Our customers are small film crews and FPV clubs who build their own quads, crash them every week and want to be back in the air ten minutes later. I want a bare 5-inch FPV quadcopter frame for them, for freestyle and filming. About 500 a year, mid-priced: cost matters, but a frame that comes back costs more.

It must take what they own: motors with four M3 screws on 16 to 19 mm circles, 127 mm props, controller stacks up to 18 mm high on 20 or 30.5 mm M3 squares, a video unit on 20 or 25.5 mm (M2) or 30.5 mm (M3) squares. Also a flight camera 20 mm wide and high (M2 side screws, body 10 mm ahead of them and 12 behind, 14 mm lens to 14 ahead), an action camera with the usual two 3 mm fingers and M5 screw, a 22 mm square GPS module 6 to 8 mm high, two receiver antennas in 3 mm tubes, and a video antenna on a 3.5 mm stem or an SMA socket. Each motor pulls 16 N. Ready to fly it's 850 g, with 260 g of battery and 160 g of action camera. Props clear each other and the body by 5 mm and stay out of the flight camera's picture to 60 degrees either side. That camera tilts up 40 degrees; the GPS faces the sky at 25 degrees nose down.

Frame under 200 g, and into a 270 x 270 x 65 mm case. Arm tips bend 1 mm at most at full thrust. It takes a 50 N knock on the action camera's mount and a 30 N finger on the GPS. A broken arm gets swapped with the electronics left in. We're a small shop that routs sheet and moulds small plastics. There's no carbon sheet on the rack, and our printer only runs rigid filament.

The designer's answer:

**Where the rotors go**

Four motors at 16 N lift 850 g, so a full-throttle pull-out gives 64 / 0.85 = 75 m/s². The battery then presses on its seat with 0.26 × 75 = 19.5 N, and the action camera with 12 N. Those are mild loads. The hard ones are the thrust at the end of a long arm, and crashes.

The camera's picture sets the plan. A square layout with 245 mm across the diagonal puts its rotors 173 mm apart. With the lens 80 mm ahead of the stack's centre, and even with the square's centre 20 mm behind it, the front propellers enter the picture at about 52 degrees, which fails the 60. So I pull the front rotors back and out: 200 mm apart crosswise and 141.5 mm fore and aft, still 245 mm across the diagonal. The front rotor is now 100 mm out and 29 mm behind the lens. The disc's edge appears at 90 + 16 - 38 = 68 degrees with the camera level. The price is unequal arms, with the rear pair the longer.

Front and rear discs pass with 141.5 - 127 = 14.5 mm between them. The thrust centre lies about 20 mm behind the stack's centre, and the battery pad's middle is within 3 mm of that.

**Arms that come out alone**

A one-piece cross has no joints and would be light, but one broken arm scraps it and strips out all the electronics. I use four separate arms, clamped between a front plate below and a rear plate above. Eight M3 screws come from below, two to an arm. Six end in press nuts; the other two run on into the middle standoffs.

The controller's screws pass through the same area, so each root is forked round them. With its own two screws out and the other clamp screws eased (the stack's too, where they pinch both plates), a front arm draws out lengthwise. A rear arm goes nearly sideways, 10 degrees toward the tail, to miss the video unit's screw. The roots butt against each other and a 24 x 7 mm key, so a blow on a tip doesn't load the screws alone. Two 3 mm dowels, tight in the front plate and free in the key and rear plate, line the three up without a fixture. All arms are alike on both faces, so a left one is a right one turned over.

**What the sheet gives**

The flat hard parts are routed: 500 sets don't justify press tools, and sheet is our trade. With no carbon in stock, I take phenolic laminate. The arms are 5.5 mm thick, about 10 mm wide at the neck and 12 mm at the root.

The shank's strength is no trouble. The rear arm sees 16 × 93 = 1,490 N mm where it widens, over 12.4 × 5.5² / 6 = 62.5 mm³, or 24 MPa, where the laminate bears some 100. Stiffness is. With about 100 mm free and 8.3 GPa, the tip bends 16 × 100³ / (3 × 8,300 × 152) = 4.2 mm. With some 40 g of motor and propeller on it, that rings near 50 Hz, where the gyro will feel it.

Going to 9 mm would bring the bend down to 1 mm, but adds over 30 g to arms of about 54 g and breaks the 200 g limit. Carbon at 50 GPa would give 0.7 mm at this section, plus the clamp's own give, which has to be measured. I keep 5.5 mm and report the shortfall.

**A floor with a step**

The stack gets 20 mm of clear height. The flight camera can't turn in that: its rear lower corner swings at √(12² + 10²) = 15.6 mm. A 28 mm bay all along would make the whole frame taller. Since the front plate lies under the arms and the rear plate over them, the nose floor is already 5.5 + 2.5 = 8 mm lower, so the camera bay is 28 mm high for free. The pivot sits 13 mm over that floor, and a window takes the corner where it dips. The top plate is notched at the nose, so that the lens can look up through it.

Both bottom plates are 2.5 mm, the top and camera side plates 2 mm. Eight bought aluminium standoffs, four of 20 mm and four of 28 mm, hold the top. The side plates are located by tabs, and their shoulders are 0.04 mm proud at each end, so the plates' screws clamp them. The camera sits between two soft grommets, squeezed by its own screws; a lug on each stops the tilt at 0 and 45 degrees.

**Soft fittings without a soft printer**

The fittings work by being soft: they grip, cushion and damp. Rigid filament does none of that, so they're moulded in TPU. That takes five moulds, a heavy tooling bill at this volume, and the shapes are kept to two plates and at most one slide.

- Arm guards wrap the motor ends. Their 5 mm soles hold the lowest screw heads 0.85 mm off the ground. Two motor screws on each arm clamp the motor to bare laminate, so its preload doesn't creep away in plastic; the other two hold the guard.
- The action camera mount has three fingers with 3.2 mm slots. A 50 N knock at 14.5 mm height is 725 N mm; over screws 47.7 mm apart that's 15 N on a pair.
- The tail holder grips the last standoffs and carries the antennas. Its leaning bores are drilled after moulding, in a jig; slides for three different angles would cost far more.
- The GPS tray hinges on an M2 screw and nut at the holder's rear, held by friction, with stops at 0 and 30 degrees.

The battery lies on 2 mm EPDM rubber, engraved for grip.

**Wires and assembly**

Motor leads run along the arms, whose edges are chamfered 0.3 mm; those of the front motors have tie slots in the rear plate. The tail leads pass under the holder's web.

Nuts and dowels go in first, then the key, rear plate and arms, each arm screwed at once. The clamp is tightened crosswise. Standoffs, camera sides, tail holder and tray follow, then the top plate, action camera mount, pad and guards. The M3 screws have a dry locking patch, since liquid threadlocker has no place near TPU.

**Against the brief**

- Arm bend of 1 mm: **missed**, about 4 mm at the rear and 2 mm at the front. I wouldn't release this laminate for flying. The same programs cut carbon, and that sheet should be bought before frames are sold to fly.
- Mass under 200 g: met in laminate, about 180 g by my tally; to be weighed. Carbon is about a tenth denser, some 6 g more in the arms alone, and needs its own tally.
- Case: met, at 239 mm wide, 224 mm long and 57 mm high.
- Propeller clearance of 5 mm: met, 14.5 mm between discs and at least 11 mm to the body in plan.
- Picture free of propellers to 60 degrees: met, 66 degrees at the worst tilt. At full tilt the notch's edges do show, from about 40 degrees to the side: in the mount they stand 8 mm beside the lens's axis and about 9 mm ahead. To clear 60 degrees, the notch must be widened in top plate and mount, and the nose standoffs beside it set further apart.
- Camera tilt of 40 degrees and GPS tilt of 25: met, 45 and 30. Whether friction holds them is to be tested.
- Stack height of 18 mm: met, 20 mm.
- Motor, board, camera, GPS and antenna fits: met by size. Motor slots span 16 to 19 mm circles, the boards have their hole squares, the camera a 20 mm gap, the SMA socket a 6.6 mm hole. Soft seats are 0.2 to 0.5 mm under module, tubes and stem; their grip is to be tested.
- Action camera fit: met, 3.2 mm slots for 3 mm fingers and a 5.3 mm bore for M5.
- Thrust of 16 N: met in the arms' shanks, at 24 of some 100 MPa; the drilled, forked roots still need their sum, and the clamp's plates and nuts are to be tested.
- 50 N knock and 30 N finger: to be tested on moulded parts.
- Arm swap with the electronics in: met, though a rear arm passes the video unit's screw head closely. Whether it takes ten minutes is to be tested.
- Weekly crashes: not shown. Blows on arm tips and clamp need a sum, then drop tests, in the sheet that will be sold.
- 500 a year: suits routing; the moulds carry the burden.
- Mid price: not costed; the five moulds and the carbon sheet must be priced before release.

One smaller weakness: until the builder fits motors, the guards hold by friction alone.

design.py (build123d, millimetres) builds the pieces and their assembly, and ends with product, the parts list, where each made piece names the folder of its shop programs. Its other words: bodies: what moves as one, the first standing still; joins: how the copies of a body hold; joints: a tree, each at 0 in the pose drawn; holds_by: the pair that keeps a setting, or hand, or load; stops: copies that meet at the end of a range; order: each copy with the way it comes from, and how far; show: about six seconds of the product at work; carries: the load of its use; yearly: how many are made in a year; spec: the ratings, loads, sizes and flows of such a product; tools: tool points with their payload.

FILE: design.py
"""5-inch deadcat FPV quadcopter frame, with its soft TPU fittings. The nose points to -y."""
from math import cos, radians, sin, tan

from build123d import *
from build123d import SkipClean


# ---- Sheets and levels
ARM_T, BOTTOM_T, TOP_T, SIDE_T, PAD_T = 5.5, 2.5, 2, 2, 2
BAY_H = 20  # clear height of the electronics bay
SOLE_T = 5  # the guards' soles carry the frame clear of its screw heads
NOSE_H = BAY_H + BOTTOM_T + ARM_T  # clear height of the camera bay
Z_ARM = SOLE_T
Z_FRONT_PLATE = Z_ARM - BOTTOM_T
Z_REAR_PLATE = Z_ARM + ARM_T
Z_FLOOR = Z_REAR_PLATE + BOTTOM_T
Z_ROOF = Z_FLOOR + BAY_H
Z_DECK = Z_ROOF + TOP_T

# ---- Holes and standard patterns
M2_CLEAR, M3_CLEAR, M5_CLEAR = 2.2, 3.2, 5.3
LEAD_IN = 0.4  # chamfer where a soft piece is pushed on
GRIP = 0.2  # a TPU seat is this much smaller than what it holds
M2_NUT_AF, M2_NUT_H, M2_HEAD_ROOM = 4, 1.6, 4.3
NUT_D, NUT_H = 6.3, 1.5  # M3 press nut
NUT_SEAT, NUT_SHANK_L = 4.2, 1.5  # its shank, whose knurl cuts into the laminate
CONTROLLER_SQUARES = (20, 30.5)  # flight controller and speed controller, M3, about the origin
VIDEO_Y = 52.5
VIDEO_SQUARES = ((30.5, M3_CLEAR), (25.5, M2_CLEAR), (20, M2_CLEAR))  # video unit
MOTOR_CIRCLES = (16, 19)  # motor base, four M3 screws

# ---- Arms: x runs outward along the arm from the rotor axis. Corners are (x, y, radius).
MOTOR_X = 100
FRONT_ARM = (MOTOR_X, -51, -23.5)  # rotor axis x, y, and the arm's heading
REAR_ARM = (MOTOR_X, 90.5, 42)
SHAFT_RELIEF_D, TIP_HOLE_D, TIP_HOLE_X = 8, 5.6, 12.2
MOTOR_PAD = [(23.4, 0, 5.6), (7.4, 10.6, 6), (0.8, 9.2, 12), (-8, 12, 6), (-19.5, 4.7, 28)]  # tip to neck, one side
FRONT_FLARE, REAR_FLARE = (-73, 6.1, 60), (-93, 6.2, 50)  # where the shank widens into the root
ROOT_GAP = 0.05  # each root stands this far off the centre lines and the key
KEY_L, KEY_W, KEY_R = 24, 7, 2
KEY_X, KEY_Y = KEY_L / 2 + ROOT_GAP, KEY_W / 2 + ROOT_GAP
# Two ISO 2338 dowels in the front plate place the key and the rear plate, which lifts on them as the arms slide in
DOWEL, DOWEL_D, DOWEL_L, DOWEL_CHAMFER = (5, 0), 3, 10, 0.3
DOWEL_SEAT, DOWEL_CLEAR = 2.97, 3.1  # reamed in the front plate, drilled in the key and the rear plate
ARM_CHAMFER = 0.3  # on both faces: leads a root in between the plates, and spares the motor's leads
# Roots and clamp screws are in the frame's plan, right side. Each root is forked round the controller's screws, so that an arm
# draws out once its own two screws are out: a front arm lengthwise, a rear arm nearly sideways, past the video unit's screw
FRONT_DRAW, REAR_DRAW = FRONT_ARM[2], 10
FRONT_FORK = [(6, -KEY_Y, 1), (6, -6.4, 1.5), (19.9, -12.4, 3), (17.4, -18.1, 3), (ROOT_GAP, -10.6, 1.5)]
REAR_FORK = [(ROOT_GAP, 14.5, 1.5), (20.8, 18.1, 1.9), (10.9, 8.2, 1.9), (3, 6.8, 1), (3, KEY_Y, 1)]
FRONT_ROOT = [(25.5, -9, 16), (22, -ROOT_GAP, 0.5), (KEY_X, -ROOT_GAP, 0.5), (KEY_X, -KEY_Y, KEY_R), *FRONT_FORK, (ROOT_GAP, -17, 3), (7, -24.3, 4), (17, -24.5, 15)]
REAR_ROOT = [(19.2, 28.6, 1.5), (19.2, 34.4, 2.2), (11.8, 33.2, 3.5), (6, 21.5, 10), (ROOT_GAP, 19, 1.5), *REAR_FORK, (KEY_X, KEY_Y, KEY_R), (KEY_X, ROOT_GAP, 0.5),
             (21.8, ROOT_GAP, 0.5), (21.8, 9, 12)]
FRONT_EAR_NUT, REAR_EAR_NUT = (24.3, -17.8), (20.7, 19.4)
INNER_NUT = (9, -19.5)  # second screw of a front arm

# ---- Standoffs, nose to tail (right side); the waist pair's screws also clamp the rear arms
NOSE_POST, BROW_POST, WAIST_POST, TAIL_POST = (13.5, -77.7), (12, -30), (15, 30.3), (16.2, 78)
POST_D, POST_CHAMFER = 5, 0.2
POST_THREAD, POST_CORE, POST_THREAD_L = 3, 2.5, 7.5  # M3
POST_FLUTES, POST_FLUTE_W, POST_COLLAR = 16, 0.4, 2.5  # a straight knurl between plain ends takes the screws' torque

# ---- Plates: right halves, nose to tail
FRONT_PLATE = [(0, -83.6, 20), (17, -81, 4), (17, -58, 6), (15.6, -54, 6), (15.6, -38.5, 26), (26.5, -23.8, 6), (30.8, -18, 5), (27.5, -11.5, 8),
               (21, -4, 14), (21, 11, 10), (26.3, 19, 6), (19, 29, 5), (19, 34, 3), (11, 34, 4), (0, 26, 8)]  # under the arms
FRONT_PLATE_WINDOWS = [[(0, -52, 2), (9, -39, 2), (0, -25, 2)], [(0, 8, 2), (7, 17, 2), (0, 23, 2)]]
REAR_PLATE = [(0, -25, 20), (15, -23.2, 8), (23, -25.6, 7), (30.4, -22.5, 6), (30.4, -14.3, 6), (24.5, -8.3, 12), (21.3, 1, 18), (22.5, 10.5, 12),
              (27.6, 18.5, 7), (24, 25.5, 8), (19.4, 29, 5), (19.4, 36, 8), (17.8, 41, 8), (17.8, 65.5, 6), (19.8, 70, 6), (20.2, 82.5, 4), (0, 84, 20)]
REAR_PLATE_KITE = [(0, 53.5, 1.2), (7.2, 68.4, 1), (0, 71.8, 2)]
REAR_PLATE_VENT = [(3.2, 45.6, 1), (12.4, 45.6, 1.2), (12.4, 60.5, 1.2)]
TIE_SLOT_W = 1.9
MOTOR_TIE_SLOT = ((20.3, -6.1), (21.6, -7.6))
TOP_PLATE = [(6.6, -71, 6.8), (8, -82.3, 3), (17.2, -82.3, 3.5), (17.2, -48.5, 3), (15.9, -45.5, 3), (16.3, -29, 30), (18.6, -19.5, 10), (20.8, -14.5, 5),
             (19, -3, 40), (19.8, 9, 20), (22.6, 17.5, 6), (20.2, 25, 15), (19.4, 32, 4), (16.4, 36, 4), (15.8, 66.3, 4), (19.6, 71.8, 4), (19.6, 82.5, 4), (11, 82.5, 3), (5, 75.2, 8), (0, 72.5, 4)]
ANTENNA_TIE_SLOT = ((10.4, 75.6), (9, 73.2))
# Windows of top plate and battery pad
DIAMOND_WINDOW = [(0, 17.5, 2.5), (5.8, 27.3, 3), (0, 44.3, 1.7)]
SIDE_WINDOWS = [[(4.5, 46.5, 3), (9.3, 39, 0.9), (9.3, 68, 0.9), (4.5, 62.3, 2)],
                [(4.4, -0.7, 3), (11.5, -8.6, 0.9), (11.7, 6, 20), (15.6, 17, 2.5), (11.2, 23, 1.5), (4.4, 11.8, 6)],
                [(4.3, -24.8, 0.9), (13, -19.7, 0.9), (4.3, -6.5, 0.9)]]

# ---- Battery pad
BATTERY_PAD = [(0, -32.6, 5), (9, -24.3, 14), (18.3, -21.6, 4), (20.8, -15.8, 6), (18.8, -5, 30), (19.4, 8.5, 18), (23.2, 17, 5), (20.2, 24, 8), (19, 27.3, 1.5),
               (12.1, 27.9, 2.5), (12.1, 34, 3), (17.2, 36.8, 2), (16, 44, 20), (16, 74.7, 6.5), (5, 74.7, 5), (0, 71.6, 3.5)]
PAD_RELIEF_D = 6.5  # clears the waist screws' heads
KNURL_PITCH, KNURL_W, KNURL_DEPTH = 1.4, 0.3, 0.3  # grooves at 45 degrees both ways
KNURL_REACH, KNURL_CRUMB = 200, 0.2  # a groove's length; the least area of a diamond at an edge

# ---- Flight camera: a body 20 wide and high, to 10 ahead of its M2 side screws and 12 behind
CAMERA_W, CAMERA_Y, CAMERA_TILT, CAMERA_SCREW_PITCH = 20, -66, 45, 4
CAMERA_H = 13  # pivot over the floor: at full tilt the lens rises into the top plate's notch
Z_CAMERA = Z_ARM + CAMERA_H
WELL_AT, WELL_W, WELL_L, WELL_R = 3.7, 20.8, 12, 2  # window in the floor, behind the pivot, into which the body's heel dips
INSERT_SEAT, INSERT_FLANGE_D, INSERT_FLANGE_T = 13, 16, 2
INSERT_BEAD_D, INSERT_BEAD_T, INSERT_LEAD_IN, INSERT_PINCH = 14.2, 1.2, 0.7, 0.1  # flange and bead pinch the plate between them
LUG_D = 6  # on the insert's neck; it runs in a notch of the seat, whose ends stop the tilt
SIDE_X = CAMERA_W / 2 + INSERT_FLANGE_T  # inner face of a side plate
FRONT_TAB, REAR_TAB, TAB_L, TAB_H, TAB_RELIEF = -5, 14.5, 5.5, 1.8, 2  # behind the pivot
# The lower front tab is tight in its slot's length; the upper one has play, so that the top plate lifts off by hand
TAB_PRESS, TAB_PLAY, SLOT_RELIEF = 0.04, 0.1, 1.9  # all tabs have that play across the sheet
SIDE_PINCH = 0.04  # each shoulder stands proud of the standoffs' ends, so that the plates' screws clamp the side plates
SIDE_FRONT, SIDE_WAIST = [(-8.7, 4, 10), (-8.7, -4, 10)], (13, 1, 10)  # from the pivot

# ---- Arm guard
GUARD_WALL, GUARD_DROP = 1.8, 0.3  # the rim stays under the motor's seat by GUARD_DROP
GUARD_STRETCH, GUARD_BOSS_H = 0.2, 1  # the rim stretches so far a side round the motor pad; a boss stands tight in the shaft relief
GUARD_BEVEL, GUARD_SKID = 3, 15  # height and angle of the sole's bevel
GUARD_MOUTH, GUARD_HEEL_Y, GUARD_HEEL_R = (-20, 6.6, 0), 12, 3  # the rim opens toward the shank
GUARD_RIM_END, GUARD_RAMP_END, GUARD_END, GUARD_HEEL_H = -10, -12.2, -14.4, 1.1
# Two opposite motor screws (M3 x 8) pass through the sole and clamp the motor to the bare arm; the other two (M3 x 10)
# bear on seats and hold the guard. All four engage 2.5
GUARD_SEAT_T, GUARD_HEAD_D = 2, 6.2
GUARD_CORE_D = 6.5  # cores out the sole under the boss

# ---- Action camera mount: GoPro three-prong face, 3 mm fingers, M5 thumb screw
MOUNT_T = 2
MOUNT_BASE = [(6.6, -70.4, 7), (8.2, -82.6, 3), (17.3, -82.6, 3.5), (17.3, -48.5, 3), (15.9, -45.5, 3), (15.9, -27, 2.5), (9.2, -27, 2.5), (7.7, -36.3, 2.5)]
FINGER_T, FINGER_SLOT, FINGER_LEFT, FINGER_RIGHT = 3, 3.2, -9, 10
FINGER_R, FINGER_Y, FINGER_Z = 7.5, -62, 14.5  # pivot, over the deck
FINGER_FRONT, FINGER_REAR = -70.1, -36.5
FINGER_BACK_SLOPE, FINGER_FRONT_SLOPE = 42, 87
SLOT_FLOOR = [(-72, 6.5, 0), (-64.5, 3.4, 8), (-52.5, 3.4, 6), (-47.5, 6, 2), (-38, 6, 0)]
M5_NUT_AF, M5_NUT_DEPTH = 8, 3  # the pocket grips an ISO 4032 nut
RAMP_CORE_Y, RAMP_CORE = -44.5, (13, 6, 3)  # cores out the fingers' root from below

# ---- Tail holder: heights from the floor of the electronics bay
SLEEVE_R, SLEEVE_BORE = 4.3, POST_D - GRIP
WING = [(20.5, 78, 0), (20.5, 84.5, 5), (15, 91.8, 8), (7, 95.8, 0)]
WING_BEVEL = ((20.5, 82), (8, 91.5), 22)  # a slope that falls outward from this line, by this angle
WING_INSIDE = [(11.9, 78, 0), (11.9, 84, 0), (10, 92, 0), (7, 94, 0)]
WING_CORE_AT, WING_CORE_D, WING_CORE_H = (14.8, 86), 3.4, 13  # cores out each wing from below
MAST_LEAN, MAST_Y = 30, 94.8  # the antennas lean back by this angle; the middle tube's mouth
MAST_D, MAST_BORE, SLIT_W = 7.4, 3, 1  # the slit tube spreads for the lead, and grips a 3.5 mm video antenna stem
WHIP_D, WHIP_BORE, WHIP_X, WHIP_Y, WHIP_SPLAY = 6.4, 2.6, 9, 91.8, 11  # these grip 3 mm receiver antenna tubes
WEB_FRONT, WEB_BACK, WEB_FOOT = -1.5, 2.6, 2
CABLE_WAY = [(2, 0, 0), (1.8, 3.2, 0), (0, 5.2, 0)]  # under the web, with draft, for the antenna's and the GPS module's leads
SMA_D, SMA_AT, SMA_T, SMA_L, SMA_ROOT_W, SMA_END_W = 6.6, 11.2, 3, 17.5, 14.4, 11  # SMA bulkhead socket; a 9.2 mm plug on it clears the GPS module at every tilt
HINGE_Y, HINGE_Z, HINGE_BOSS_D, HINGE_LEAD_IN, HINGE_SCREW_L = 115.5, 8, 5.4, 0.2, 18
STRUT_IN, STRUT_OUT, STRUT_H = 10.5, 15.4, 8.5
STRUT_END_IN, STRUT_END_OUT, STRUT_END_H = 8.4, 12.4, 4  # under the tray
STRUT_START, STRUT_KINK, STRUT_LEVEL, STRUT_END = 86, 104.3, 112, 124
STRUT = [(STRUT_OUT, STRUT_START, 0), (STRUT_OUT, 113.8, 2), (STRUT_END_OUT, 117, 2), (STRUT_END_OUT, STRUT_END, 2), (STRUT_END_IN, STRUT_END, 0),
         (STRUT_END_IN, 113.5, 0), (STRUT_IN, STRUT_LEVEL, 0), (STRUT_IN, STRUT_START, 0)]
# A cross bar joins the struts' ends. With the tray level, its heels butt against the bar's front, which points at the hinge
STOP_RAKE = tan(radians(35))
CROSS_BAR = [(HINGE_Y + HINGE_Z * STOP_RAKE, 0), (STRUT_END, 0), (STRUT_END, STRUT_END_H), (HINGE_Y + (HINGE_Z - STRUT_END_H) * STOP_RAKE, STRUT_END_H)]
KNUCKLE_W, KNUCKLE_FRONT, KNUCKLE_REAR, KNUCKLE_TOP, KNUCKLE_LEDGE = 9.2, -3.2, 6, 2.8, 9.5
KNUCKLE_CORE_Y, KNUCKLE_CORE = 117, (4, 6, 4)  # from below, under the hinge

# ---- GPS tray, about its hinge: the pocket grips a 22 x 22 mm module, and the strap stretches over one from 6 to 8 mm high
GPS_TILT, GPS_TILT_MOST = 22, 30
POCKET, POCKET_H, TRAY_WALL = 22 - GRIP, 7, 1.8
TRAY_FRONT, TRAY_UNDER, TRAY_CHAMFER = -3, 0.9, 1.2
TRAY_FLOOR_T = 2.6  # bears a finger's push against the lower stop
FORK_GAP, FORK_W, FORK_L, FORK_EYE = 10, 16, 6.8, 3
FORK = [(TRAY_FRONT, TRAY_UNDER, 0), (TRAY_FRONT, -FORK_EYE, 3), (FORK_EYE, -HINGE_Z, 1.5), (HINGE_Z * STOP_RAKE, -HINGE_Z, 0),
        (FORK_EYE * STOP_RAKE, -FORK_EYE, 0), (FORK_L, TRAY_UNDER, 0)]  # from the side, with its heel
FORK_NUT_DEPTH = 0.8  # keeps the hinge's nut from turning
STRAP_Y, STRAP_W, STRAP_T = 12, 4, 1.2  # level with the rim
CHEEK_L, CHEEK_T, CHEEK_DROP = 9, 1, 2.2
DRAIN_X, DRAIN_W, DRAIN_L, DRAIN_FLANK = 3.3, 4.4, 3.8, 76
TRAY_W = POCKET + 2 * TRAY_WALL
TRAY_FLOOR = TRAY_UNDER + TRAY_FLOOR_T
TRAY_RIM = TRAY_FLOOR + POCKET_H
TRAY_MIDDLE = TRAY_FRONT + TRAY_W / 2

UP = (Align.CENTER, Align.CENTER, Align.MIN)
DOWN = (Align.CENTER, Align.CENTER, Align.MAX)


def outline(corners):
    """A face through (x, y, radius) corners."""
    with BuildSketch() as face:
        with BuildLine():
            FilletPolyline(*[c[:2] for c in corners], radius=[c[2] for c in corners], close=True)
        make_face()
    return face.sketch


def left(corners):
    return [(-x, y, r) for x, y, r in corners[::-1]]


def whole(half):
    """The corners of a symmetric outline, from its right half."""
    return half + left([c for c in half if c[0]])


def pairs(*places):
    return [(side * x, y) for x, y in places for side in (1, -1)]


def square(pitch, y=0):
    return pairs((pitch / 2, y - pitch / 2), (pitch / 2, y + pitch / 2))


def turned(x, y, angle):
    c, s = cos(radians(angle)), sin(radians(angle))
    return x * c - y * s, x * s + y * c


def on_arm(arm, x, y):
    """A place of the frame's plan, in the coordinates of a right arm."""
    return turned(x - arm[0], y - arm[1], -arm[2])


def arm_end(flare):
    """Shank and motor pad, from one flare round the tip to the other."""
    side = MOTOR_PAD + [flare]
    return [(x, -y, r) for x, y, r in side[:0:-1]] + side


def motor_slots(width, count=4):
    inner, outer = MOTOR_CIRCLES
    with BuildSketch() as slots:
        with PolarLocations((inner + outer) / 4, count, start_angle=45):
            SlotCenterToCenter((outer - inner) / 2, width)
    return slots.sketch


def tie_slots(ends):
    with BuildSketch() as slots:
        middle = (Vector(ends[0]) + Vector(ends[1])) / 2
        SlotCenterPoint(middle, ends[1], TIE_SLOT_W)
        mirror(about=Plane.YZ)
    return slots.sketch


def tab_slots():
    """The front slots have square ends, relieved sideways for the cutter; the rear ones only guide their tabs."""
    x, width = SIDE_X + SIDE_T / 2, SIDE_T + TAB_PLAY
    with BuildSketch() as slots:
        with Locations(*pairs((x, CAMERA_Y + FRONT_TAB))):
            Rectangle(width, TAB_L - SLOT_RELIEF)
            with GridLocations(0, TAB_L - SLOT_RELIEF, 1, 2):
                SlotCenterToCenter(width, SLOT_RELIEF)
        with Locations(*pairs((x, CAMERA_Y + REAR_TAB))):
            SlotCenterToCenter(TAB_L, width, rotation=90)
    return slots.sketch


def deck_windows():
    with BuildSketch() as windows:
        add(outline(whole(DIAMOND_WINDOW)))
        for corners in SIDE_WINDOWS:
            add([outline(corners), outline(left(corners))])
    return windows.sketch


STACK_HOLES = [place for pitch in CONTROLLER_SQUARES for place in square(pitch)]
NUTS = pairs(FRONT_EAR_NUT, REAR_EAR_NUT, INNER_NUT)


def build_arm(arm, flare, root, screws):
    """Alike on both faces, so that a left arm is a right one turned over."""
    with BuildPart() as part:
        extrude(outline(arm_end(flare) + [(*on_arm(arm, x, y), r) for x, y, r in root]), amount=ARM_T, dir=(0, 0, 1))
        chamfer(part.edges().filter_by(Plane.XY), ARM_CHAMFER)
        extrude(motor_slots(M3_CLEAR), amount=ARM_T, mode=Mode.SUBTRACT)
        Hole(SHAFT_RELIEF_D / 2)
        with Locations((TIP_HOLE_X, 0)):
            Hole(TIP_HOLE_D / 2)
        with Locations(*[on_arm(arm, *place) for place in screws]):
            Hole(M3_CLEAR / 2)
    return part.part


def make_front_arm():
    return build_arm(FRONT_ARM, FRONT_FLARE, FRONT_ROOT, [FRONT_EAR_NUT, INNER_NUT])


def make_rear_arm():
    return build_arm(REAR_ARM, REAR_FLARE, REAR_ROOT, [REAR_EAR_NUT, WAIST_POST])


def make_arm_key():  # locks the four roots against each other
    with BuildPart() as part:
        with BuildSketch():
            RectangleRounded(KEY_L, KEY_W, KEY_R)
        extrude(amount=ARM_T)
        with Locations(*pairs(DOWEL)):
            Hole(DOWEL_CLEAR / 2)
    return part.part


def make_front_plate():
    with BuildPart() as part:
        with BuildSketch():
            add(outline(whole(FRONT_PLATE)))
            add([outline(whole(half)) for half in FRONT_PLATE_WINDOWS], mode=Mode.SUBTRACT)
            add(tab_slots(), mode=Mode.SUBTRACT)
            with Locations((0, CAMERA_Y + WELL_AT)):
                RectangleRounded(WELL_W, WELL_L, WELL_R, mode=Mode.SUBTRACT)
        extrude(amount=BOTTOM_T)
        with Locations(*pairs(DOWEL)):
            Hole(DOWEL_SEAT / 2)
        with Locations(*NUTS, *STACK_HOLES, *pairs(NOSE_POST, BROW_POST, WAIST_POST)):
            Hole(M3_CLEAR / 2)
    return part.part


def make_rear_plate():
    with BuildPart() as part:
        with BuildSketch():
            add(outline(whole(REAR_PLATE)))
            add([outline(whole(REAR_PLATE_KITE)), outline(REAR_PLATE_VENT), outline(left(REAR_PLATE_VENT))], mode=Mode.SUBTRACT)
            add(tie_slots(MOTOR_TIE_SLOT), mode=Mode.SUBTRACT)
        extrude(amount=BOTTOM_T)
        with Locations(*NUTS):
            Hole(NUT_SEAT / 2)
        with Locations(*pairs(DOWEL)):
            Hole(DOWEL_CLEAR / 2)
        with Locations(*STACK_HOLES, *pairs(WAIST_POST, TAIL_POST)):
            Hole(M3_CLEAR / 2)
        for pitch, d in VIDEO_SQUARES:
            with Locations(*square(pitch, VIDEO_Y)):
                Hole(d / 2)
    return part.part


def make_top_plate():
    with BuildPart() as part:
        with BuildSketch():
            add(outline(whole(TOP_PLATE)))
            add([deck_windows(), tab_slots(), tie_slots(ANTENNA_TIE_SLOT)], mode=Mode.SUBTRACT)
        extrude(amount=TOP_T)
        with Locations(*pairs(NOSE_POST, BROW_POST, WAIST_POST, TAIL_POST)):
            Hole(M3_CLEAR / 2)
    return part.part


def tabbed_edge(level, way, front_tab_l):
    """A side plate's upper (1) or lower (-1) edge, rear to front: a shoulder between two tabs, with reliefs for the cutter."""
    shoulder, tip, root = level + way * SIDE_PINCH, level + way * TAB_H, level - way * TAB_RELIEF

    def tab(outer, inner, relief):
        return [(outer, root, 3), (outer, tip, 0.5), (inner, tip, 0.5), (inner, root, 0.95), (inner + relief, root, 0.95), (inner + relief, shoulder, 0.3)]

    return tab(REAR_TAB + TAB_L / 2, REAR_TAB - TAB_L / 2, -TAB_RELIEF) + tab(FRONT_TAB - front_tab_l / 2, FRONT_TAB + front_tab_l / 2, TAB_RELIEF)[::-1]


def make_side_plate():  # about the camera's pivot, x toward the tail
    with BuildPart() as part:
        with BuildSketch():
            add(outline([SIDE_WAIST] + tabbed_edge(NOSE_H - CAMERA_H, 1, TAB_L - TAB_PLAY) + SIDE_FRONT + tabbed_edge(-CAMERA_H, -1, TAB_L + TAB_PRESS)[::-1]))
            Circle(INSERT_SEAT / 2, mode=Mode.SUBTRACT)
            SlotArc(Edge.make_circle(INSERT_SEAT / 2, start_angle=0, end_angle=CAMERA_TILT), LUG_D, mode=Mode.SUBTRACT)
        extrude(amount=SIDE_T)
    return part.part


def make_camera_insert():
    # A grommet of soft TPU (85A), tight in the side plate; it turns with the camera, which bears on z = 0.
    # The camera's own screws (M2 x 7) squeeze it, and so clamp the tilt
    groove_top = INSERT_FLANGE_T + SIDE_T - INSERT_PINCH
    with BuildPart() as part:
        Cylinder(INSERT_FLANGE_D / 2, INSERT_FLANGE_T, align=UP)
        Cylinder((INSERT_SEAT + GRIP) / 2, groove_top, align=UP)
        with Locations((INSERT_SEAT / 2, 0)):
            Cylinder(LUG_D / 2, groove_top, align=UP)
        with Locations((0, 0, groove_top)):
            Cylinder(INSERT_BEAD_D / 2, INSERT_BEAD_T, align=UP)
        chamfer(part.edges().sort_by(Axis.Z)[-1], INSERT_LEAD_IN)
        # the camera's second screw has a hole for the right side and one for the left
        with Locations((0, 0), *[turned(CAMERA_SCREW_PITCH, 0, way * CAMERA_TILT) for way in (1, -1)]):
            Hole(M2_CLEAR / 2)
    return part.part


def build_standoff(length):
    with BuildPart() as part:
        Cylinder(POST_D / 2, length, align=UP)
        chamfer(part.edges().filter_by(GeomType.CIRCLE), POST_CHAMFER)
        with BuildSketch(Plane.XY.offset(POST_COLLAR)):
            with PolarLocations(POST_D / 2, POST_FLUTES, start_angle=180 / POST_FLUTES):
                Rectangle(POST_FLUTE_W, POST_FLUTE_W, rotation=45)
        extrude(amount=length - 2 * POST_COLLAR, mode=Mode.SUBTRACT)
        Hole(POST_CORE / 2)
        with Locations((0, 0, 0), (0, 0, length - POST_THREAD_L)):
            Cylinder(POST_THREAD / 2, POST_THREAD_L, align=UP, mode=Mode.SUBTRACT)
    return part.part


def make_short_standoff():
    return build_standoff(BAY_H)


def make_long_standoff():
    return build_standoff(NOSE_H)


def pad_face():
    with BuildSketch() as face:
        add(outline(whole(BATTERY_PAD)))
        add(deck_windows(), mode=Mode.SUBTRACT)
        with Locations(*pairs(WAIST_POST)):
            Circle(PAD_RELIEF_D / 2, mode=Mode.SUBTRACT)
    return face.sketch


def grooved(face, heading):
    """What one set of grooves leaves of a face."""
    box = face.rotate(Axis.Z, -heading).bounding_box(optimal=False)
    lines = range(round(box.min.Y / KNURL_PITCH), round(box.max.Y / KNURL_PITCH) + 1)
    groove = Face.make_rect(KNURL_REACH, KNURL_W)
    return face.cut(*[groove.moved(Rot(0, 0, heading) * Pos(0, k * KNURL_PITCH, box.center().Z)) for k in lines]).faces()


def make_battery_pad():
    face = pad_face().face().moved(Pos(0, 0, PAD_T - KNURL_DEPTH))
    with SkipClean():
        diamonds = [d for strip in grooved(face, 45) for d in grooved(strip, -45) if d.area > KNURL_CRUMB]
    with SkipClean(), BuildPart() as part:
        extrude(face, amount=PAD_T - KNURL_DEPTH, dir=(0, 0, -1))
        add([Solid.extrude(d, (0, 0, KNURL_DEPTH)) for d in diamonds], clean=False)
    return part.part


# Guards, mount, holder and tray are 95A TPU, since they grip, cushion and damp by being soft.
def make_arm_guard():
    side = MOTOR_PAD[:-1] + [GUARD_MOUTH]
    pad = outline([(x, -y, r) for x, y, r in side[:0:-1]] + side)
    top, heel = SOLE_T + ARM_T - GUARD_DROP, SOLE_T + GUARD_HEEL_H
    with BuildPart() as part:
        with BuildSketch(Plane.XY.offset(GUARD_BEVEL)) as rim:
            offset(pad, GUARD_WALL, kind=Kind.INTERSECTION)
        extrude(amount=top - GUARD_BEVEL)
        extrude(rim.sketch, amount=-GUARD_BEVEL, taper=GUARD_SKID)
        with BuildSketch(Plane.XY.offset(SOLE_T)):
            offset(pad, -GUARD_STRETCH)
        extrude(amount=ARM_T, mode=Mode.SUBTRACT)
        Cylinder((SHAFT_RELIEF_D + GRIP) / 2, SOLE_T + GUARD_BOSS_H, align=UP)
        chamfer(part.edges(Select.LAST).sort_by(Axis.Z)[-1], LEAD_IN)
        Cylinder(GUARD_CORE_D / 2, GUARD_BEVEL, align=UP, mode=Mode.SUBTRACT)
        with BuildSketch(Plane.XY.offset(top)):
            offset(pad, LEAD_IN)
        extrude(amount=-2 * LEAD_IN, taper=45, mode=Mode.SUBTRACT)
        with BuildSketch(Plane.XZ):  # the rim ramps down to a low heel
            Polygon((GUARD_RIM_END, top), (2 * GUARD_END, top), (2 * GUARD_END, 0), (GUARD_RAMP_END, 0), (GUARD_END, GUARD_BEVEL), (GUARD_END, heel), (GUARD_RAMP_END, heel), align=None)
        extrude(amount=20, both=True, mode=Mode.SUBTRACT)
        with BuildSketch():  # rounds the heels
            with Locations((GUARD_END, 0)):
                Rectangle(2 * GUARD_HEEL_R, 4 * GUARD_HEEL_Y)
                RectangleRounded(-GUARD_END, 2 * GUARD_HEEL_Y, GUARD_HEEL_R, align=(Align.MIN, Align.CENTER), mode=Mode.SUBTRACT)
        extrude(amount=top, mode=Mode.SUBTRACT)
        extrude(motor_slots(M3_CLEAR), amount=SOLE_T, mode=Mode.SUBTRACT)
        extrude(motor_slots(GUARD_HEAD_D, 2), amount=SOLE_T, mode=Mode.SUBTRACT)
        extrude(motor_slots(GUARD_HEAD_D), amount=SOLE_T - GUARD_SEAT_T, mode=Mode.SUBTRACT)
        with Locations((TIP_HOLE_X, 0)):
            Hole(TIP_HOLE_D / 2)
    return part.part


def make_camera_mount():
    pivot = (FINGER_Y, FINGER_Z)
    with BuildPart() as part:
        extrude(outline(whole(MOUNT_BASE)), amount=MOUNT_T)
        with BuildSketch(Plane.YZ.offset(FINGER_LEFT)):
            with BuildLine():
                crown = CenterArc(pivot, FINGER_R, 90 - FINGER_BACK_SLOPE, FINGER_BACK_SLOPE + FINGER_FRONT_SLOPE)
                Polyline(crown @ 1, (FINGER_FRONT, MOUNT_T), (FINGER_REAR, MOUNT_T), crown @ 0)
            make_face()
        extrude(amount=FINGER_RIGHT - FINGER_LEFT)
        top = FINGER_Z + FINGER_R + 1
        with BuildSketch(*[Plane.YZ.offset(side * (FINGER_T + FINGER_SLOT) / 2) for side in (1, -1)]):
            add(outline(SLOT_FLOOR + [(SLOT_FLOOR[-1][0], top, 0), (SLOT_FLOOR[0][0], top, 0)]))
        extrude(amount=FINGER_SLOT / 2, both=True, mode=Mode.SUBTRACT)
        with BuildSketch(Plane.YZ.offset(FINGER_RIGHT)):
            with Locations(pivot):
                RegularPolygon((M5_NUT_AF - GRIP) / 2, 6, major_radius=False, rotation=30)
        extrude(amount=-M5_NUT_DEPTH, mode=Mode.SUBTRACT)
        with Locations(Plane.YZ * Pos(*pivot)):
            Hole(M5_CLEAR / 2)
        with Locations(*pairs(NOSE_POST, BROW_POST)):
            Hole(M3_CLEAR / 2)
        with Locations((0, RAMP_CORE_Y)):
            Box(*RAMP_CORE, align=UP, mode=Mode.SUBTRACT)
    return part.part


def at_hinge(along, up, tilt=GPS_TILT):
    """A place of the tilted GPS tray, as (y, z) of the tail holder."""
    y, z = turned(along, up, -tilt)
    return HINGE_Y + y, HINGE_Z + z


def on_slope(down, under=0):
    """A place of the socket's plate, from the middle tube's mouth, as (y, z) of the tail holder."""
    y, z = turned(down, -under, -MAST_LEAN)
    return MAST_Y + y, BAY_H + z


def tube_mouth(x, y, splay):
    """z runs up the tube, and -y along its slit, which stands in an upright plane."""
    axis = Plane(Rot(-MAST_LEAN, 0, 0) * Rot(0, splay, 0)).z_dir
    return Location(Plane((x, y, BAY_H), axis.cross(Vector(0, 0, 1)), axis))


MAST = tube_mouth(0, MAST_Y, 0)
TUBES = [(MAST, MAST_D, MAST_BORE), *[(tube_mouth(side * WHIP_X, WHIP_Y, side * WHIP_SPLAY), WHIP_D, WHIP_BORE) for side in (1, -1)]]


def tail_holder_blank():
    """As moulded, before its bores are drilled."""
    long, level = 2 * BAY_H, STRUT_END_H
    with BuildPart() as struts:  # they meet in a cross bar under the tray
        extrude(outline(STRUT), amount=STRUT_H)
        with BuildSketch(Plane.YZ):
            Polygon((STRUT_KINK, STRUT_H), (STRUT_LEVEL, level), (STRUT_END, level), (STRUT_END, STRUT_H), align=None)
        extrude(amount=STRUT_OUT, mode=Mode.SUBTRACT)
        with BuildSketch(Plane.YZ):
            Polygon(*CROSS_BAR, align=None)
        extrude(amount=STRUT_END_IN)
        mirror(about=Plane.YZ)
    with BuildPart() as hollow:  # the room in front of the leaning web
        extrude(outline(whole(WING_INSIDE)), amount=BAY_H)
        split(bisect_by=Plane(MAST * Pos(0, WEB_FRONT) * Rot(90, 0, 0)))
        with Locations((0, TAIL_POST[1])):  # blunts the web's foot
            Box(2 * WING_INSIDE[0][0], WEB_FOOT, BAY_H, align=(Align.CENTER, Align.MIN, Align.MIN))
    with BuildPart() as part:
        extrude(outline(whole(WING)), amount=BAY_H)
        with Locations(MAST * Pos(0, WEB_BACK)):  # the room behind the web, between the struts
            Box(2 * STRUT_IN, long, long, align=(Align.CENTER, Align.MIN, Align.MAX), mode=Mode.SUBTRACT)
        (x0, y0), (x1, y1), fall = WING_BEVEL
        for side in (1, -1):
            brink = Plane((side * x0, y0, BAY_H), (x0 - x1, side * (y0 - y1), 0), (0, 0, 1))
            split(bisect_by=Plane(brink.location * Rot(-fall, 0, 0)), keep=Keep.BOTTOM)
        add(struts.part)
        add(hollow.part, mode=Mode.SUBTRACT)
        with Locations(*pairs(TAIL_POST)):
            Cylinder(SLEEVE_R, BAY_H, align=UP)
        for place, d, _ in TUBES:
            with Locations(place):
                Cylinder(d / 2, long, align=DOWN)
        split(bisect_by=Plane.XY)
        with Locations((0, TAIL_POST[1])):  # blunts the tubes' feet
            Box(2 * STRUT_IN, BAY_H, BAY_H, align=(Align.CENTER, Align.MAX, Align.MIN), mode=Mode.SUBTRACT)
        # sloping plate for the antenna socket
        with BuildSketch(Plane(MAST)):
            add(outline(whole([(MAST_D / 2 - 1, -2, 0), (SMA_ROOT_W / 2, 1, 0), (SMA_END_W / 2, SMA_L, 0)])))
        extrude(amount=-SMA_T)
        # knuckle, with a ledge that stops the tray's floor; its top stays under the module at every tilt
        ledge = [at_hinge(along, TRAY_UNDER, GPS_TILT_MOST) for along in (KNUCKLE_REAR - 0.2, KNUCKLE_LEDGE)]
        with BuildSketch(Plane.YZ):
            add(outline([(STRUT_LEVEL, 0, 0), (ledge[1][0], 0, 0), (*ledge[1], 0), (*ledge[0], 0),
                         (*at_hinge(KNUCKLE_REAR, KNUCKLE_TOP), 1), (*at_hinge(KNUCKLE_FRONT, KNUCKLE_TOP), 1.2), (*at_hinge(KNUCKLE_FRONT, -1.5), 0),
                         (*on_slope(SMA_L), 0), (*on_slope(SMA_L, SMA_T), 0), (STRUT_LEVEL, level - 2, 0)]))
        extrude(amount=KNUCKLE_W / 2, both=True)
        with Locations(Plane.YZ * Pos(HINGE_Y, HINGE_Z)):
            Cylinder(HINGE_BOSS_D / 2, FORK_GAP)  # friction faces
            chamfer([e for e in part.edges(Select.LAST).filter_by(GeomType.CIRCLE) if abs(e.arc_center.X) > KNUCKLE_W / 2 + 0.1], HINGE_LEAD_IN)
        with BuildSketch(Plane.XZ.offset(-TAIL_POST[1])):
            add(outline(whole(CABLE_WAY)))
        extrude(amount=TAIL_POST[1] - MAST_Y, mode=Mode.SUBTRACT)
        for place, d, _ in TUBES:  # each tube is slit along its front for the lead
            with Locations(place * Pos(0, 0, 2)):
                Box(SLIT_W, d / 2 + 1, long, align=(Align.CENTER, Align.MAX, Align.MAX), mode=Mode.SUBTRACT)
        with Locations(*pairs(WING_CORE_AT)):
            Cylinder(WING_CORE_D / 2, WING_CORE_H, align=UP, mode=Mode.SUBTRACT)
        with Locations((0, KNUCKLE_CORE_Y)):
            Box(*KNUCKLE_CORE, align=UP, mode=Mode.SUBTRACT)
        with Locations(*pairs(TAIL_POST)):
            Hole(SLEEVE_BORE / 2)
            Cone(SLEEVE_BORE / 2 + LEAD_IN, SLEEVE_BORE / 2, LEAD_IN, align=UP, mode=Mode.SUBTRACT)
    return part.part


def make_tail_holder():
    blank = tail_holder_blank()
    with BuildPart() as part:
        add(blank)
        for place, _, bore in TUBES:
            with Locations(place * Pos(0, 0, 2)):
                Cylinder(bore / 2, 2 * BAY_H, align=DOWN, mode=Mode.SUBTRACT)
        with Locations(MAST * Pos(0, SMA_AT)):
            Cylinder(SMA_D / 2, SMA_T, align=DOWN, mode=Mode.SUBTRACT)
        with Locations(Plane.YZ * Pos(HINGE_Y, HINGE_Z)):
            Cylinder(M2_CLEAR / 2, FORK_GAP, mode=Mode.SUBTRACT)
    return part.part


def make_gps_tray():
    back = TRAY_FRONT + TRAY_W - TRAY_WALL
    from_front = (Align.CENTER, Align.MIN, Align.MIN)
    with BuildPart() as part:
        with Locations((0, TRAY_MIDDLE, TRAY_UNDER)):
            Box(TRAY_W, TRAY_W, TRAY_RIM - TRAY_UNDER, align=UP)
            chamfer(part.edges().filter_by(Axis.Y).group_by(Axis.Z)[0], TRAY_CHAMFER)
        with Locations((0, TRAY_FRONT, TRAY_FLOOR)):
            Box(TRAY_W + 2 * CHEEK_T, CHEEK_L, POCKET_H - CHEEK_DROP, align=from_front)
        with Locations((0, TRAY_MIDDLE, TRAY_FLOOR)):
            Box(POCKET, POCKET, POCKET_H, align=UP, mode=Mode.SUBTRACT)
        with Locations((0, STRAP_Y, TRAY_RIM)):
            Box(POCKET, STRAP_W, STRAP_T, align=DOWN)
        with Locations(((POCKET + TRAY_WALL) / 2, STRAP_Y, TRAY_FLOOR)):  # window for the core under the strap
            Box(TRAY_WALL, STRAP_W, POCKET_H - STRAP_T, align=UP, mode=Mode.SUBTRACT)
        with Locations((0, TRAY_FRONT, TRAY_FLOOR)):  # opening for the module's plug
            Box(FORK_W, TRAY_WALL, POCKET_H, align=from_front, mode=Mode.SUBTRACT)
        with BuildSketch(Plane.YZ):  # fork
            add(outline(FORK))
        extrude(amount=FORK_W / 2, both=True)
        with Locations((0, TRAY_FRONT, -HINGE_Z)):
            Box(FORK_GAP, FORK_L - TRAY_FRONT, HINGE_Z + TRAY_FLOOR, align=from_front, mode=Mode.SUBTRACT)
        with BuildSketch(Plane.XY.offset(TRAY_UNDER)):
            with Locations(*pairs((DRAIN_X, back - DRAIN_L / 2))):
                Trapezoid(DRAIN_W, DRAIN_L, DRAIN_FLANK, rotation=180)
        extrude(amount=TRAY_FLOOR_T, mode=Mode.SUBTRACT)
        with BuildSketch(Plane.YZ.offset(FORK_W / 2 - FORK_NUT_DEPTH)):
            RegularPolygon((M2_NUT_AF - GRIP) / 2, 6, major_radius=False, rotation=30)
        extrude(amount=TRAY_W / 2, mode=Mode.SUBTRACT)
        with Locations(Plane.YZ):
            Cylinder(M2_CLEAR / 2, FORK_W, mode=Mode.SUBTRACT)
        with Locations(Plane.YZ.offset(-FORK_W / 2)):  # room for the screw's head
            Cylinder(M2_HEAD_ROOM / 2, TRAY_W / 2, align=DOWN, mode=Mode.SUBTRACT)
    return part.part


def build_screw(d, length, head, key, key_depth):
    """head: the head's section as (r, z) from its rim to its top; a curve through three points for a button."""
    with BuildPart() as part:
        with BuildSketch(Plane.XZ):
            with BuildLine():
                tip = 0.12 * d
                Polyline(head[-1], (0, head[-1][1]), (0, -length), (d / 2 - tip, -length), (d / 2, tip - length), (d / 2, 0), (head[0][0], 0), head[0])
                ThreePointArc(*head) if len(head) == 3 else Line(*head)
            make_face()
        revolve(axis=Axis.Z)
        with BuildSketch(Plane.XY.offset(head[-1][1])):
            RegularPolygon(key / 2, 6, major_radius=False)
        extrude(amount=-key_depth, mode=Mode.SUBTRACT)
    return part.part


def make_button_screw(length):  # ISO 7380 M3
    return build_screw(3, length, [(2.85, 0.3), (2.25, 1.1), (1.35, 1.65)], 2, 1.1)


def make_cap_screw(length):  # ISO 4762 M2
    return build_screw(2, length, [(1.9, 1.8), (1.7, 2)], 1.5, 1.1)


def make_nut():  # ISO 10511 M2, with a nylon insert
    with BuildPart() as part:
        with BuildSketch():
            RegularPolygon(M2_NUT_AF / 2, 6, major_radius=False)
        extrude(amount=M2_NUT_H)
        with Locations((0, 0, M2_NUT_H)):
            Cone(1.9, 1.6, 0.6, align=UP)
        Hole(1)
    return part.part


def make_press_nut():  # M3; the knurl is drawn at the size of its hole
    with BuildPart() as part:
        Cylinder(NUT_D / 2, NUT_H, align=UP)
        chamfer(part.edges().sort_by(Axis.Z)[-1], 0.3)
        Cylinder(NUT_SEAT / 2, NUT_SHANK_L, align=DOWN)
        Hole(1.5)
    return part.part


def make_dowel():  # ISO 2338
    with BuildPart() as part:
        Cylinder(DOWEL_D / 2, DOWEL_L, align=UP)
        chamfer(part.edges().filter_by(GeomType.CIRCLE), DOWEL_CHAMFER)
    return part.part


def arm_places(arm):
    """Right and left; the left arm lies on its other face."""
    x, y, heading = arm
    return [Location((x, y, Z_ARM), (0, 0, heading)), Location((-x, y, Z_ARM + ARM_T), (0, 0, 180 - heading)) * Rot(180, 0, 0)]

GUARD_PLACES = [place for x, y, heading in (FRONT_ARM, REAR_ARM) for place in (Location((x, y, 0), (0, 0, heading)), Location((-x, y, 0), (0, 0, 180 - heading)))]
INSERT_PLACES = [Location(Plane((side * CAMERA_W / 2, CAMERA_Y, Z_CAMERA), (0, *turned(1, 0, CAMERA_TILT)), (side, 0, 0))) for side in (1, -1)]  # camera level
HINGE = (0, HINGE_Y, Z_FLOOR + HINGE_Z)
FROM_BELOW = (180, 0, 0)

if __name__ == "__main__":
    front_arm, rear_arm, guard, side_plate, insert = make_front_arm(), make_rear_arm(), make_arm_guard(), make_side_plate(), make_camera_insert()
    short_standoff, long_standoff, press_nut, dowel = make_short_standoff(), make_long_standoff(), make_press_nut(), make_dowel()
    plate_screw, mount_screw, arm_screw, through_screw = (make_button_screw(length) for length in (8, 10, 12, 16))
    assembly = Compound(children=[
        Location((0, 0, Z_FRONT_PLATE)) * make_front_plate(),  # Front bottom plate-1
        Location((0, 0, Z_ARM)) * make_arm_key(),  # Arm key-1
        *[Location((x, y, Z_ARM + (ARM_T - DOWEL_L) / 2)) * dowel for x, y in pairs(DOWEL)],  # Dowel
        *[place * front_arm for place in arm_places(FRONT_ARM)],  # Front arm
        *[place * rear_arm for place in arm_places(REAR_ARM)],  # Rear arm
        Location((0, 0, Z_REAR_PLATE)) * make_rear_plate(),  # Rear bottom plate-1
        *[Location((x, y, Z_FLOOR)) * press_nut for x, y in NUTS],  # Press nut
        *[Location((x, y, Z_FRONT_PLATE), FROM_BELOW) * arm_screw for x, y in NUTS],  # Arm screw
        *[Location((x, y, Z_FRONT_PLATE), FROM_BELOW) * through_screw for x, y in pairs(WAIST_POST)],  # Long arm screw
        *[Location((x, y, Z_FLOOR)) * short_standoff for x, y in pairs(WAIST_POST, TAIL_POST)],  # Short standoff
        *[Location((x, y, Z_ARM)) * long_standoff for x, y in pairs(NOSE_POST, BROW_POST)],  # Long standoff
        *[Location((x, y, Z_FRONT_PLATE), FROM_BELOW) * plate_screw for x, y in pairs(NOSE_POST, BROW_POST)],  # Plate screw
        *[Location((x, y, Z_REAR_PLATE), FROM_BELOW) * plate_screw for x, y in pairs(TAIL_POST)],  # Plate screw
        *[Location((x, y, Z_DECK)) * plate_screw for x, y in pairs(WAIST_POST, TAIL_POST)],  # Plate screw
        *[Location(Plane((x, CAMERA_Y, Z_CAMERA), (0, 1, 0), (1, 0, 0))) * side_plate for x in (SIDE_X, -SIDE_X - SIDE_T)],  # Camera side plate
        *[place * insert for place in INSERT_PLACES],  # Camera insert
        Location((0, 0, Z_FLOOR)) * make_tail_holder(),  # Tail holder-1
        Location(HINGE, (-GPS_TILT, 0, 0)) * make_gps_tray(),  # GPS tray-1
        Location((-FORK_W / 2, *HINGE[1:]), (0, -90, 0)) * make_cap_screw(HINGE_SCREW_L),  # Hinge screw-1
        Location(HINGE, (-GPS_TILT, 0, 0)) * Location((FORK_W / 2 - FORK_NUT_DEPTH, 0, 0), (0, 90, 0)) * make_nut(),  # Nut-1
        Location((0, 0, Z_ROOF)) * make_top_plate(),  # Top plate-1
        Location((0, 0, Z_DECK)) * make_camera_mount(),  # Action camera mount-1
        *[Location((x, y, Z_DECK + MOUNT_T)) * mount_screw for x, y in pairs(NOSE_POST, BROW_POST)],  # Mount screw
        Location((0, 0, Z_DECK)) * make_battery_pad(),  # Battery pad-1
        *[place * guard for place in GUARD_PLACES],  # Arm guard
    ])


def copies(name, first, last):
    return [f"{name}-{k}" for k in range(first, last + 1)]


def standoff(length, grams):
    return {"bought": f"knurled round standoff M3 x {length}, {POST_D} across, female both ends", "material": "aluminium 6061-T6", "finish": "black anodised", "grams": grams,
            "threads": [{"male": False, "d": POST_THREAD, "pitch": 0.5, "from": [0, 0, a], "to": [0, 0, b]} for a, b in ((0, POST_THREAD_L), (length, length - POST_THREAD_L))]}


def slid_in(arm, side, heading):
    x, y = turned(1, 0, heading)
    return {"put": [arm], "from": [side * x, y, 0], "travel": 50}


CARBON = {"material": "phenolic laminate", "finish": "#464648 plastic"}
SOFT = {"material": "TPU", "finish": "#2b2b2d plastic"}
BLACK = {"finish": "blackened steel"}
ABOVE, BELOW = {"from": [0, 0, 1], "travel": 40}, {"from": [0, 0, -1], "travel": 25}
THRUST, BATTERY_KG, ACTION_CAMERA_KG, PULL_OUT = 16, 0.26, 0.16, 75
KNOCK, FINGER = 50, 30  # N on the action camera's fingers, and on the GPS tray against its stops

product = {
    "name": "5-inch deadcat FPV quadcopter frame",
    "yearly": 500,
    "pieces": {
        "Front arm": {"folder": "front_arm", **CARBON},
        "Rear arm": {"folder": "rear_arm", **CARBON},
        "Arm key": {"folder": "arm_key", **CARBON},
        "Front bottom plate": {"folder": "front_plate", **CARBON},
        "Rear bottom plate": {"folder": "rear_plate", **CARBON},
        "Top plate": {"folder": "top_plate", **CARBON},
        "Camera side plate": {"folder": "side_plate", **CARBON},
        "Battery pad": {"folder": "battery_pad", "material": "rubber EPDM", "finish": "black rubber"},
        "Arm guard": {"folder": "arm_guard", **SOFT},
        "Action camera mount": {"folder": "camera_mount", **SOFT},
        "Tail holder": {"folder": "tail_holder", **SOFT},
        "GPS tray": {"folder": "gps_tray", **SOFT},
        "Camera insert": {"folder": "camera_insert", **SOFT},
        "Short standoff": standoff(BAY_H, 0.75),
        "Long standoff": standoff(NOSE_H, 1.05),
        "Dowel": {"bought": f"ISO2338 {DOWEL_D}x{DOWEL_L}"},
        "Press nut": {"bought": f"knurled press nut for laminate, M3, body {NUT_D} x {NUT_H}, shank {NUT_SEAT} x {NUT_SHANK_L}", "material": "steel", "finish": "#66676a steel", "grams": 0.35,
                      "threads": [{"male": False, "d": 3, "pitch": 0.5, "from": [0, 0, -NUT_SHANK_L], "to": [0, 0, NUT_H]}]},
        # The M3 screws come with a dry locking patch, so that no liquid meets the TPU: 1 N m in the press nuts, 0.6 N m in the standoffs;
        # on the mount, half a turn past seating, which keeps its base squeezed as their spring
        "Plate screw": {"bought": "ISO7380 M3x8", **BLACK},
        "Mount screw": {"bought": "ISO7380 M3x10", **BLACK},
        "Arm screw": {"bought": "ISO7380 M3x12", **BLACK},
        "Long arm screw": {"bought": "ISO7380 M3x16", **BLACK},
        "Hinge screw": {"bought": f"ISO4762 M2x{HINGE_SCREW_L}", **BLACK},
        "Nut": {"bought": "ISO10511 M2", **BLACK},
    },
    "bodies": {"frame": ["Front bottom plate-1"], "gps tray": ["GPS tray-1", "Hinge screw-1", "Nut-1"], "right insert": ["Camera insert-1"], "left insert": ["Camera insert-2"]},
    "joins": [
        *[[nut, "Rear bottom plate-1", "press"] for nut in copies("Press nut", 1, 6)],
        *[[dowel, "Front bottom plate-1", "press"] for dowel in copies("Dowel", 1, 2)],
        *[[side, "Front bottom plate-1", "press"] for side in copies("Camera side plate", 1, 2)],  # by their lower front tabs
        *[[guard, arm, "press"] for guard, arm in zip(copies("Arm guard", 1, 4), copies("Front arm", 1, 2) + copies("Rear arm", 1, 2))],  # by rim and boss
        *[["Tail holder-1", post, "press"] for post in copies("Short standoff", 3, 4)],
        ["Battery pad-1", "Top plate-1", "glue"],  # by its own adhesive back
    ],
    "joints": [
        {"name": "gps tilt", "type": "hinge", "on": "frame", "moves": "gps tray", "at": list(HINGE), "axis": [1, 0, 0],
         "range": [GPS_TILT - GPS_TILT_MOST, GPS_TILT], "holds_by": ["GPS tray-1", "Tail holder-1"]},
        *[{"name": f"camera tilt {side}", "type": "hinge", "on": "frame", "moves": f"{side} insert", "at": [way * (SIDE_X + SIDE_T / 2), CAMERA_Y, Z_CAMERA], "axis": [-1, 0, 0],
           "range": [0, CAMERA_TILT], "holds_by": [f"Camera insert-{k}", f"Camera side plate-{k}"]} for k, side, way in ((1, "right", 1), (2, "left", -1))],
    ],
    "stops": [
        *[{"joint": "gps tilt", "at": at, "between": ["GPS tray-1", "Tail holder-1"]} for at in (GPS_TILT - GPS_TILT_MOST, GPS_TILT)],
        *[{"joint": f"camera tilt {side}", "at": at, "between": [f"Camera insert-{k}", f"Camera side plate-{k}"]} for k, side in ((1, "right"), (2, "left")) for at in (0, CAMERA_TILT)],
    ],
    "order": [
        {"put": ["Front bottom plate-1"]},
        {"put": copies("Dowel", 1, 2), **ABOVE},
        {"put": ["Arm key-1"], **ABOVE},
        {"group": "rear floor", "steps": [{"put": ["Rear bottom plate-1"]}, {"put": copies("Press nut", 1, 6), **ABOVE}]},
        {"put": ["@rear floor"], **ABOVE},
        # Each arm slides in up to the key and is screwed at once; the clamp is tightened crosswise when all four are in
        *[step for k, side in ((1, 1), (2, -1)) for step in (
            slid_in(f"Front arm-{k}", side, FRONT_DRAW), {"put": [f"Arm screw-{k}", f"Arm screw-{k + 4}"], **BELOW},
            slid_in(f"Rear arm-{k}", side, REAR_DRAW), {"put": [f"Arm screw-{k + 2}", f"Long arm screw-{k}"], **BELOW})],
        # Each standoff is spun onto its screw, which pilots it, and is held by its knurl
        {"put": copies("Plate screw", 1, 6), **BELOW},
        {"put": copies("Short standoff", 1, 4) + copies("Long standoff", 1, 4), **ABOVE},
        *[step for k, way in ((1, -1), (2, 1)) for step in (
            {"group": f"cheek {k}", "steps": [{"put": [f"Camera side plate-{k}"]}, {"put": [f"Camera insert-{k}"], "from": [way, 0, 0], "travel": 10}]},
            {"put": [f"@cheek {k}"], **ABOVE})],
        {"put": ["Tail holder-1"], **ABOVE},
        {"put": ["GPS tray-1"], **ABOVE},
        {"put": ["Nut-1"], "from": [1, 0, 0], "travel": 15},
        {"put": ["Hinge screw-1"], "from": [-1, 0, 0], "travel": 30},
        {"put": ["Top plate-1"], **ABOVE},
        {"put": copies("Plate screw", 7, 10), **ABOVE},
        {"put": ["Action camera mount-1"], **ABOVE},
        {"put": copies("Mount screw", 1, 4), **ABOVE},
        {"put": ["Battery pad-1"], **ABOVE},
        {"put": copies("Arm guard", 1, 4), **BELOW},
    ],
    "show": [
        {"move": {"camera tilt right": CAMERA_TILT, "camera tilt left": CAMERA_TILT}, "seconds": 1.5},
        {"move": {"gps tilt": GPS_TILT}, "seconds": 1.5},
        {"move": {"camera tilt right": GPS_TILT, "camera tilt left": GPS_TILT, "gps tilt": GPS_TILT - GPS_TILT_MOST}, "seconds": 1.5},
        {"move": {"camera tilt right": 0, "camera tilt left": 0, "gps tilt": 0}, "seconds": 1.5},
    ],
    # The frame is sold bare: motors, propellers, boards, cables and battery are the builder's, so it has no drives
    "tools": [{"on": "Action camera mount-1", "at": [0, FINGER_Y, Z_DECK + FINGER_Z], "payload_kg": ACTION_CAMERA_KG},
              {"on": "Battery pad-1", "at": [0, WAIST_POST[1], Z_DECK + PAD_T], "payload_kg": BATTERY_KG}],
    "carries": [{"on": ["Battery pad-1"], "newtons": BATTERY_KG * PULL_OUT}, {"on": ["Action camera mount-1"], "newtons": ACTION_CAMERA_KG * PULL_OUT}],
    "spec": {
        "grams": 170,
        "size": [238, 220, None],
        "mates": [*[["Rear bottom plate-1", f"holes {pitch}"] for pitch in (*CONTROLLER_SQUARES, VIDEO_SQUARES[1][0])],
                  *[[arm, f"PCD {d}"] for arm in ("Front arm-1", "Rear arm-1") for d in MOTOR_CIRCLES]],
        "loads": [*[{"on": copy, "newtons": THRUST, "way": [0, 0, 1], "at": [x, y, Z_REAR_PLATE]} for copy, (x, y, _) in (("Front arm-1", FRONT_ARM), ("Rear arm-1", REAR_ARM))],
                  {"on": "Action camera mount-1", "newtons": KNOCK, "way": [0, 1, 0], "at": [0, FINGER_Y, Z_DECK + FINGER_Z]},
                  {"joint": "gps tilt", "newtons": FINGER}],
    },
}
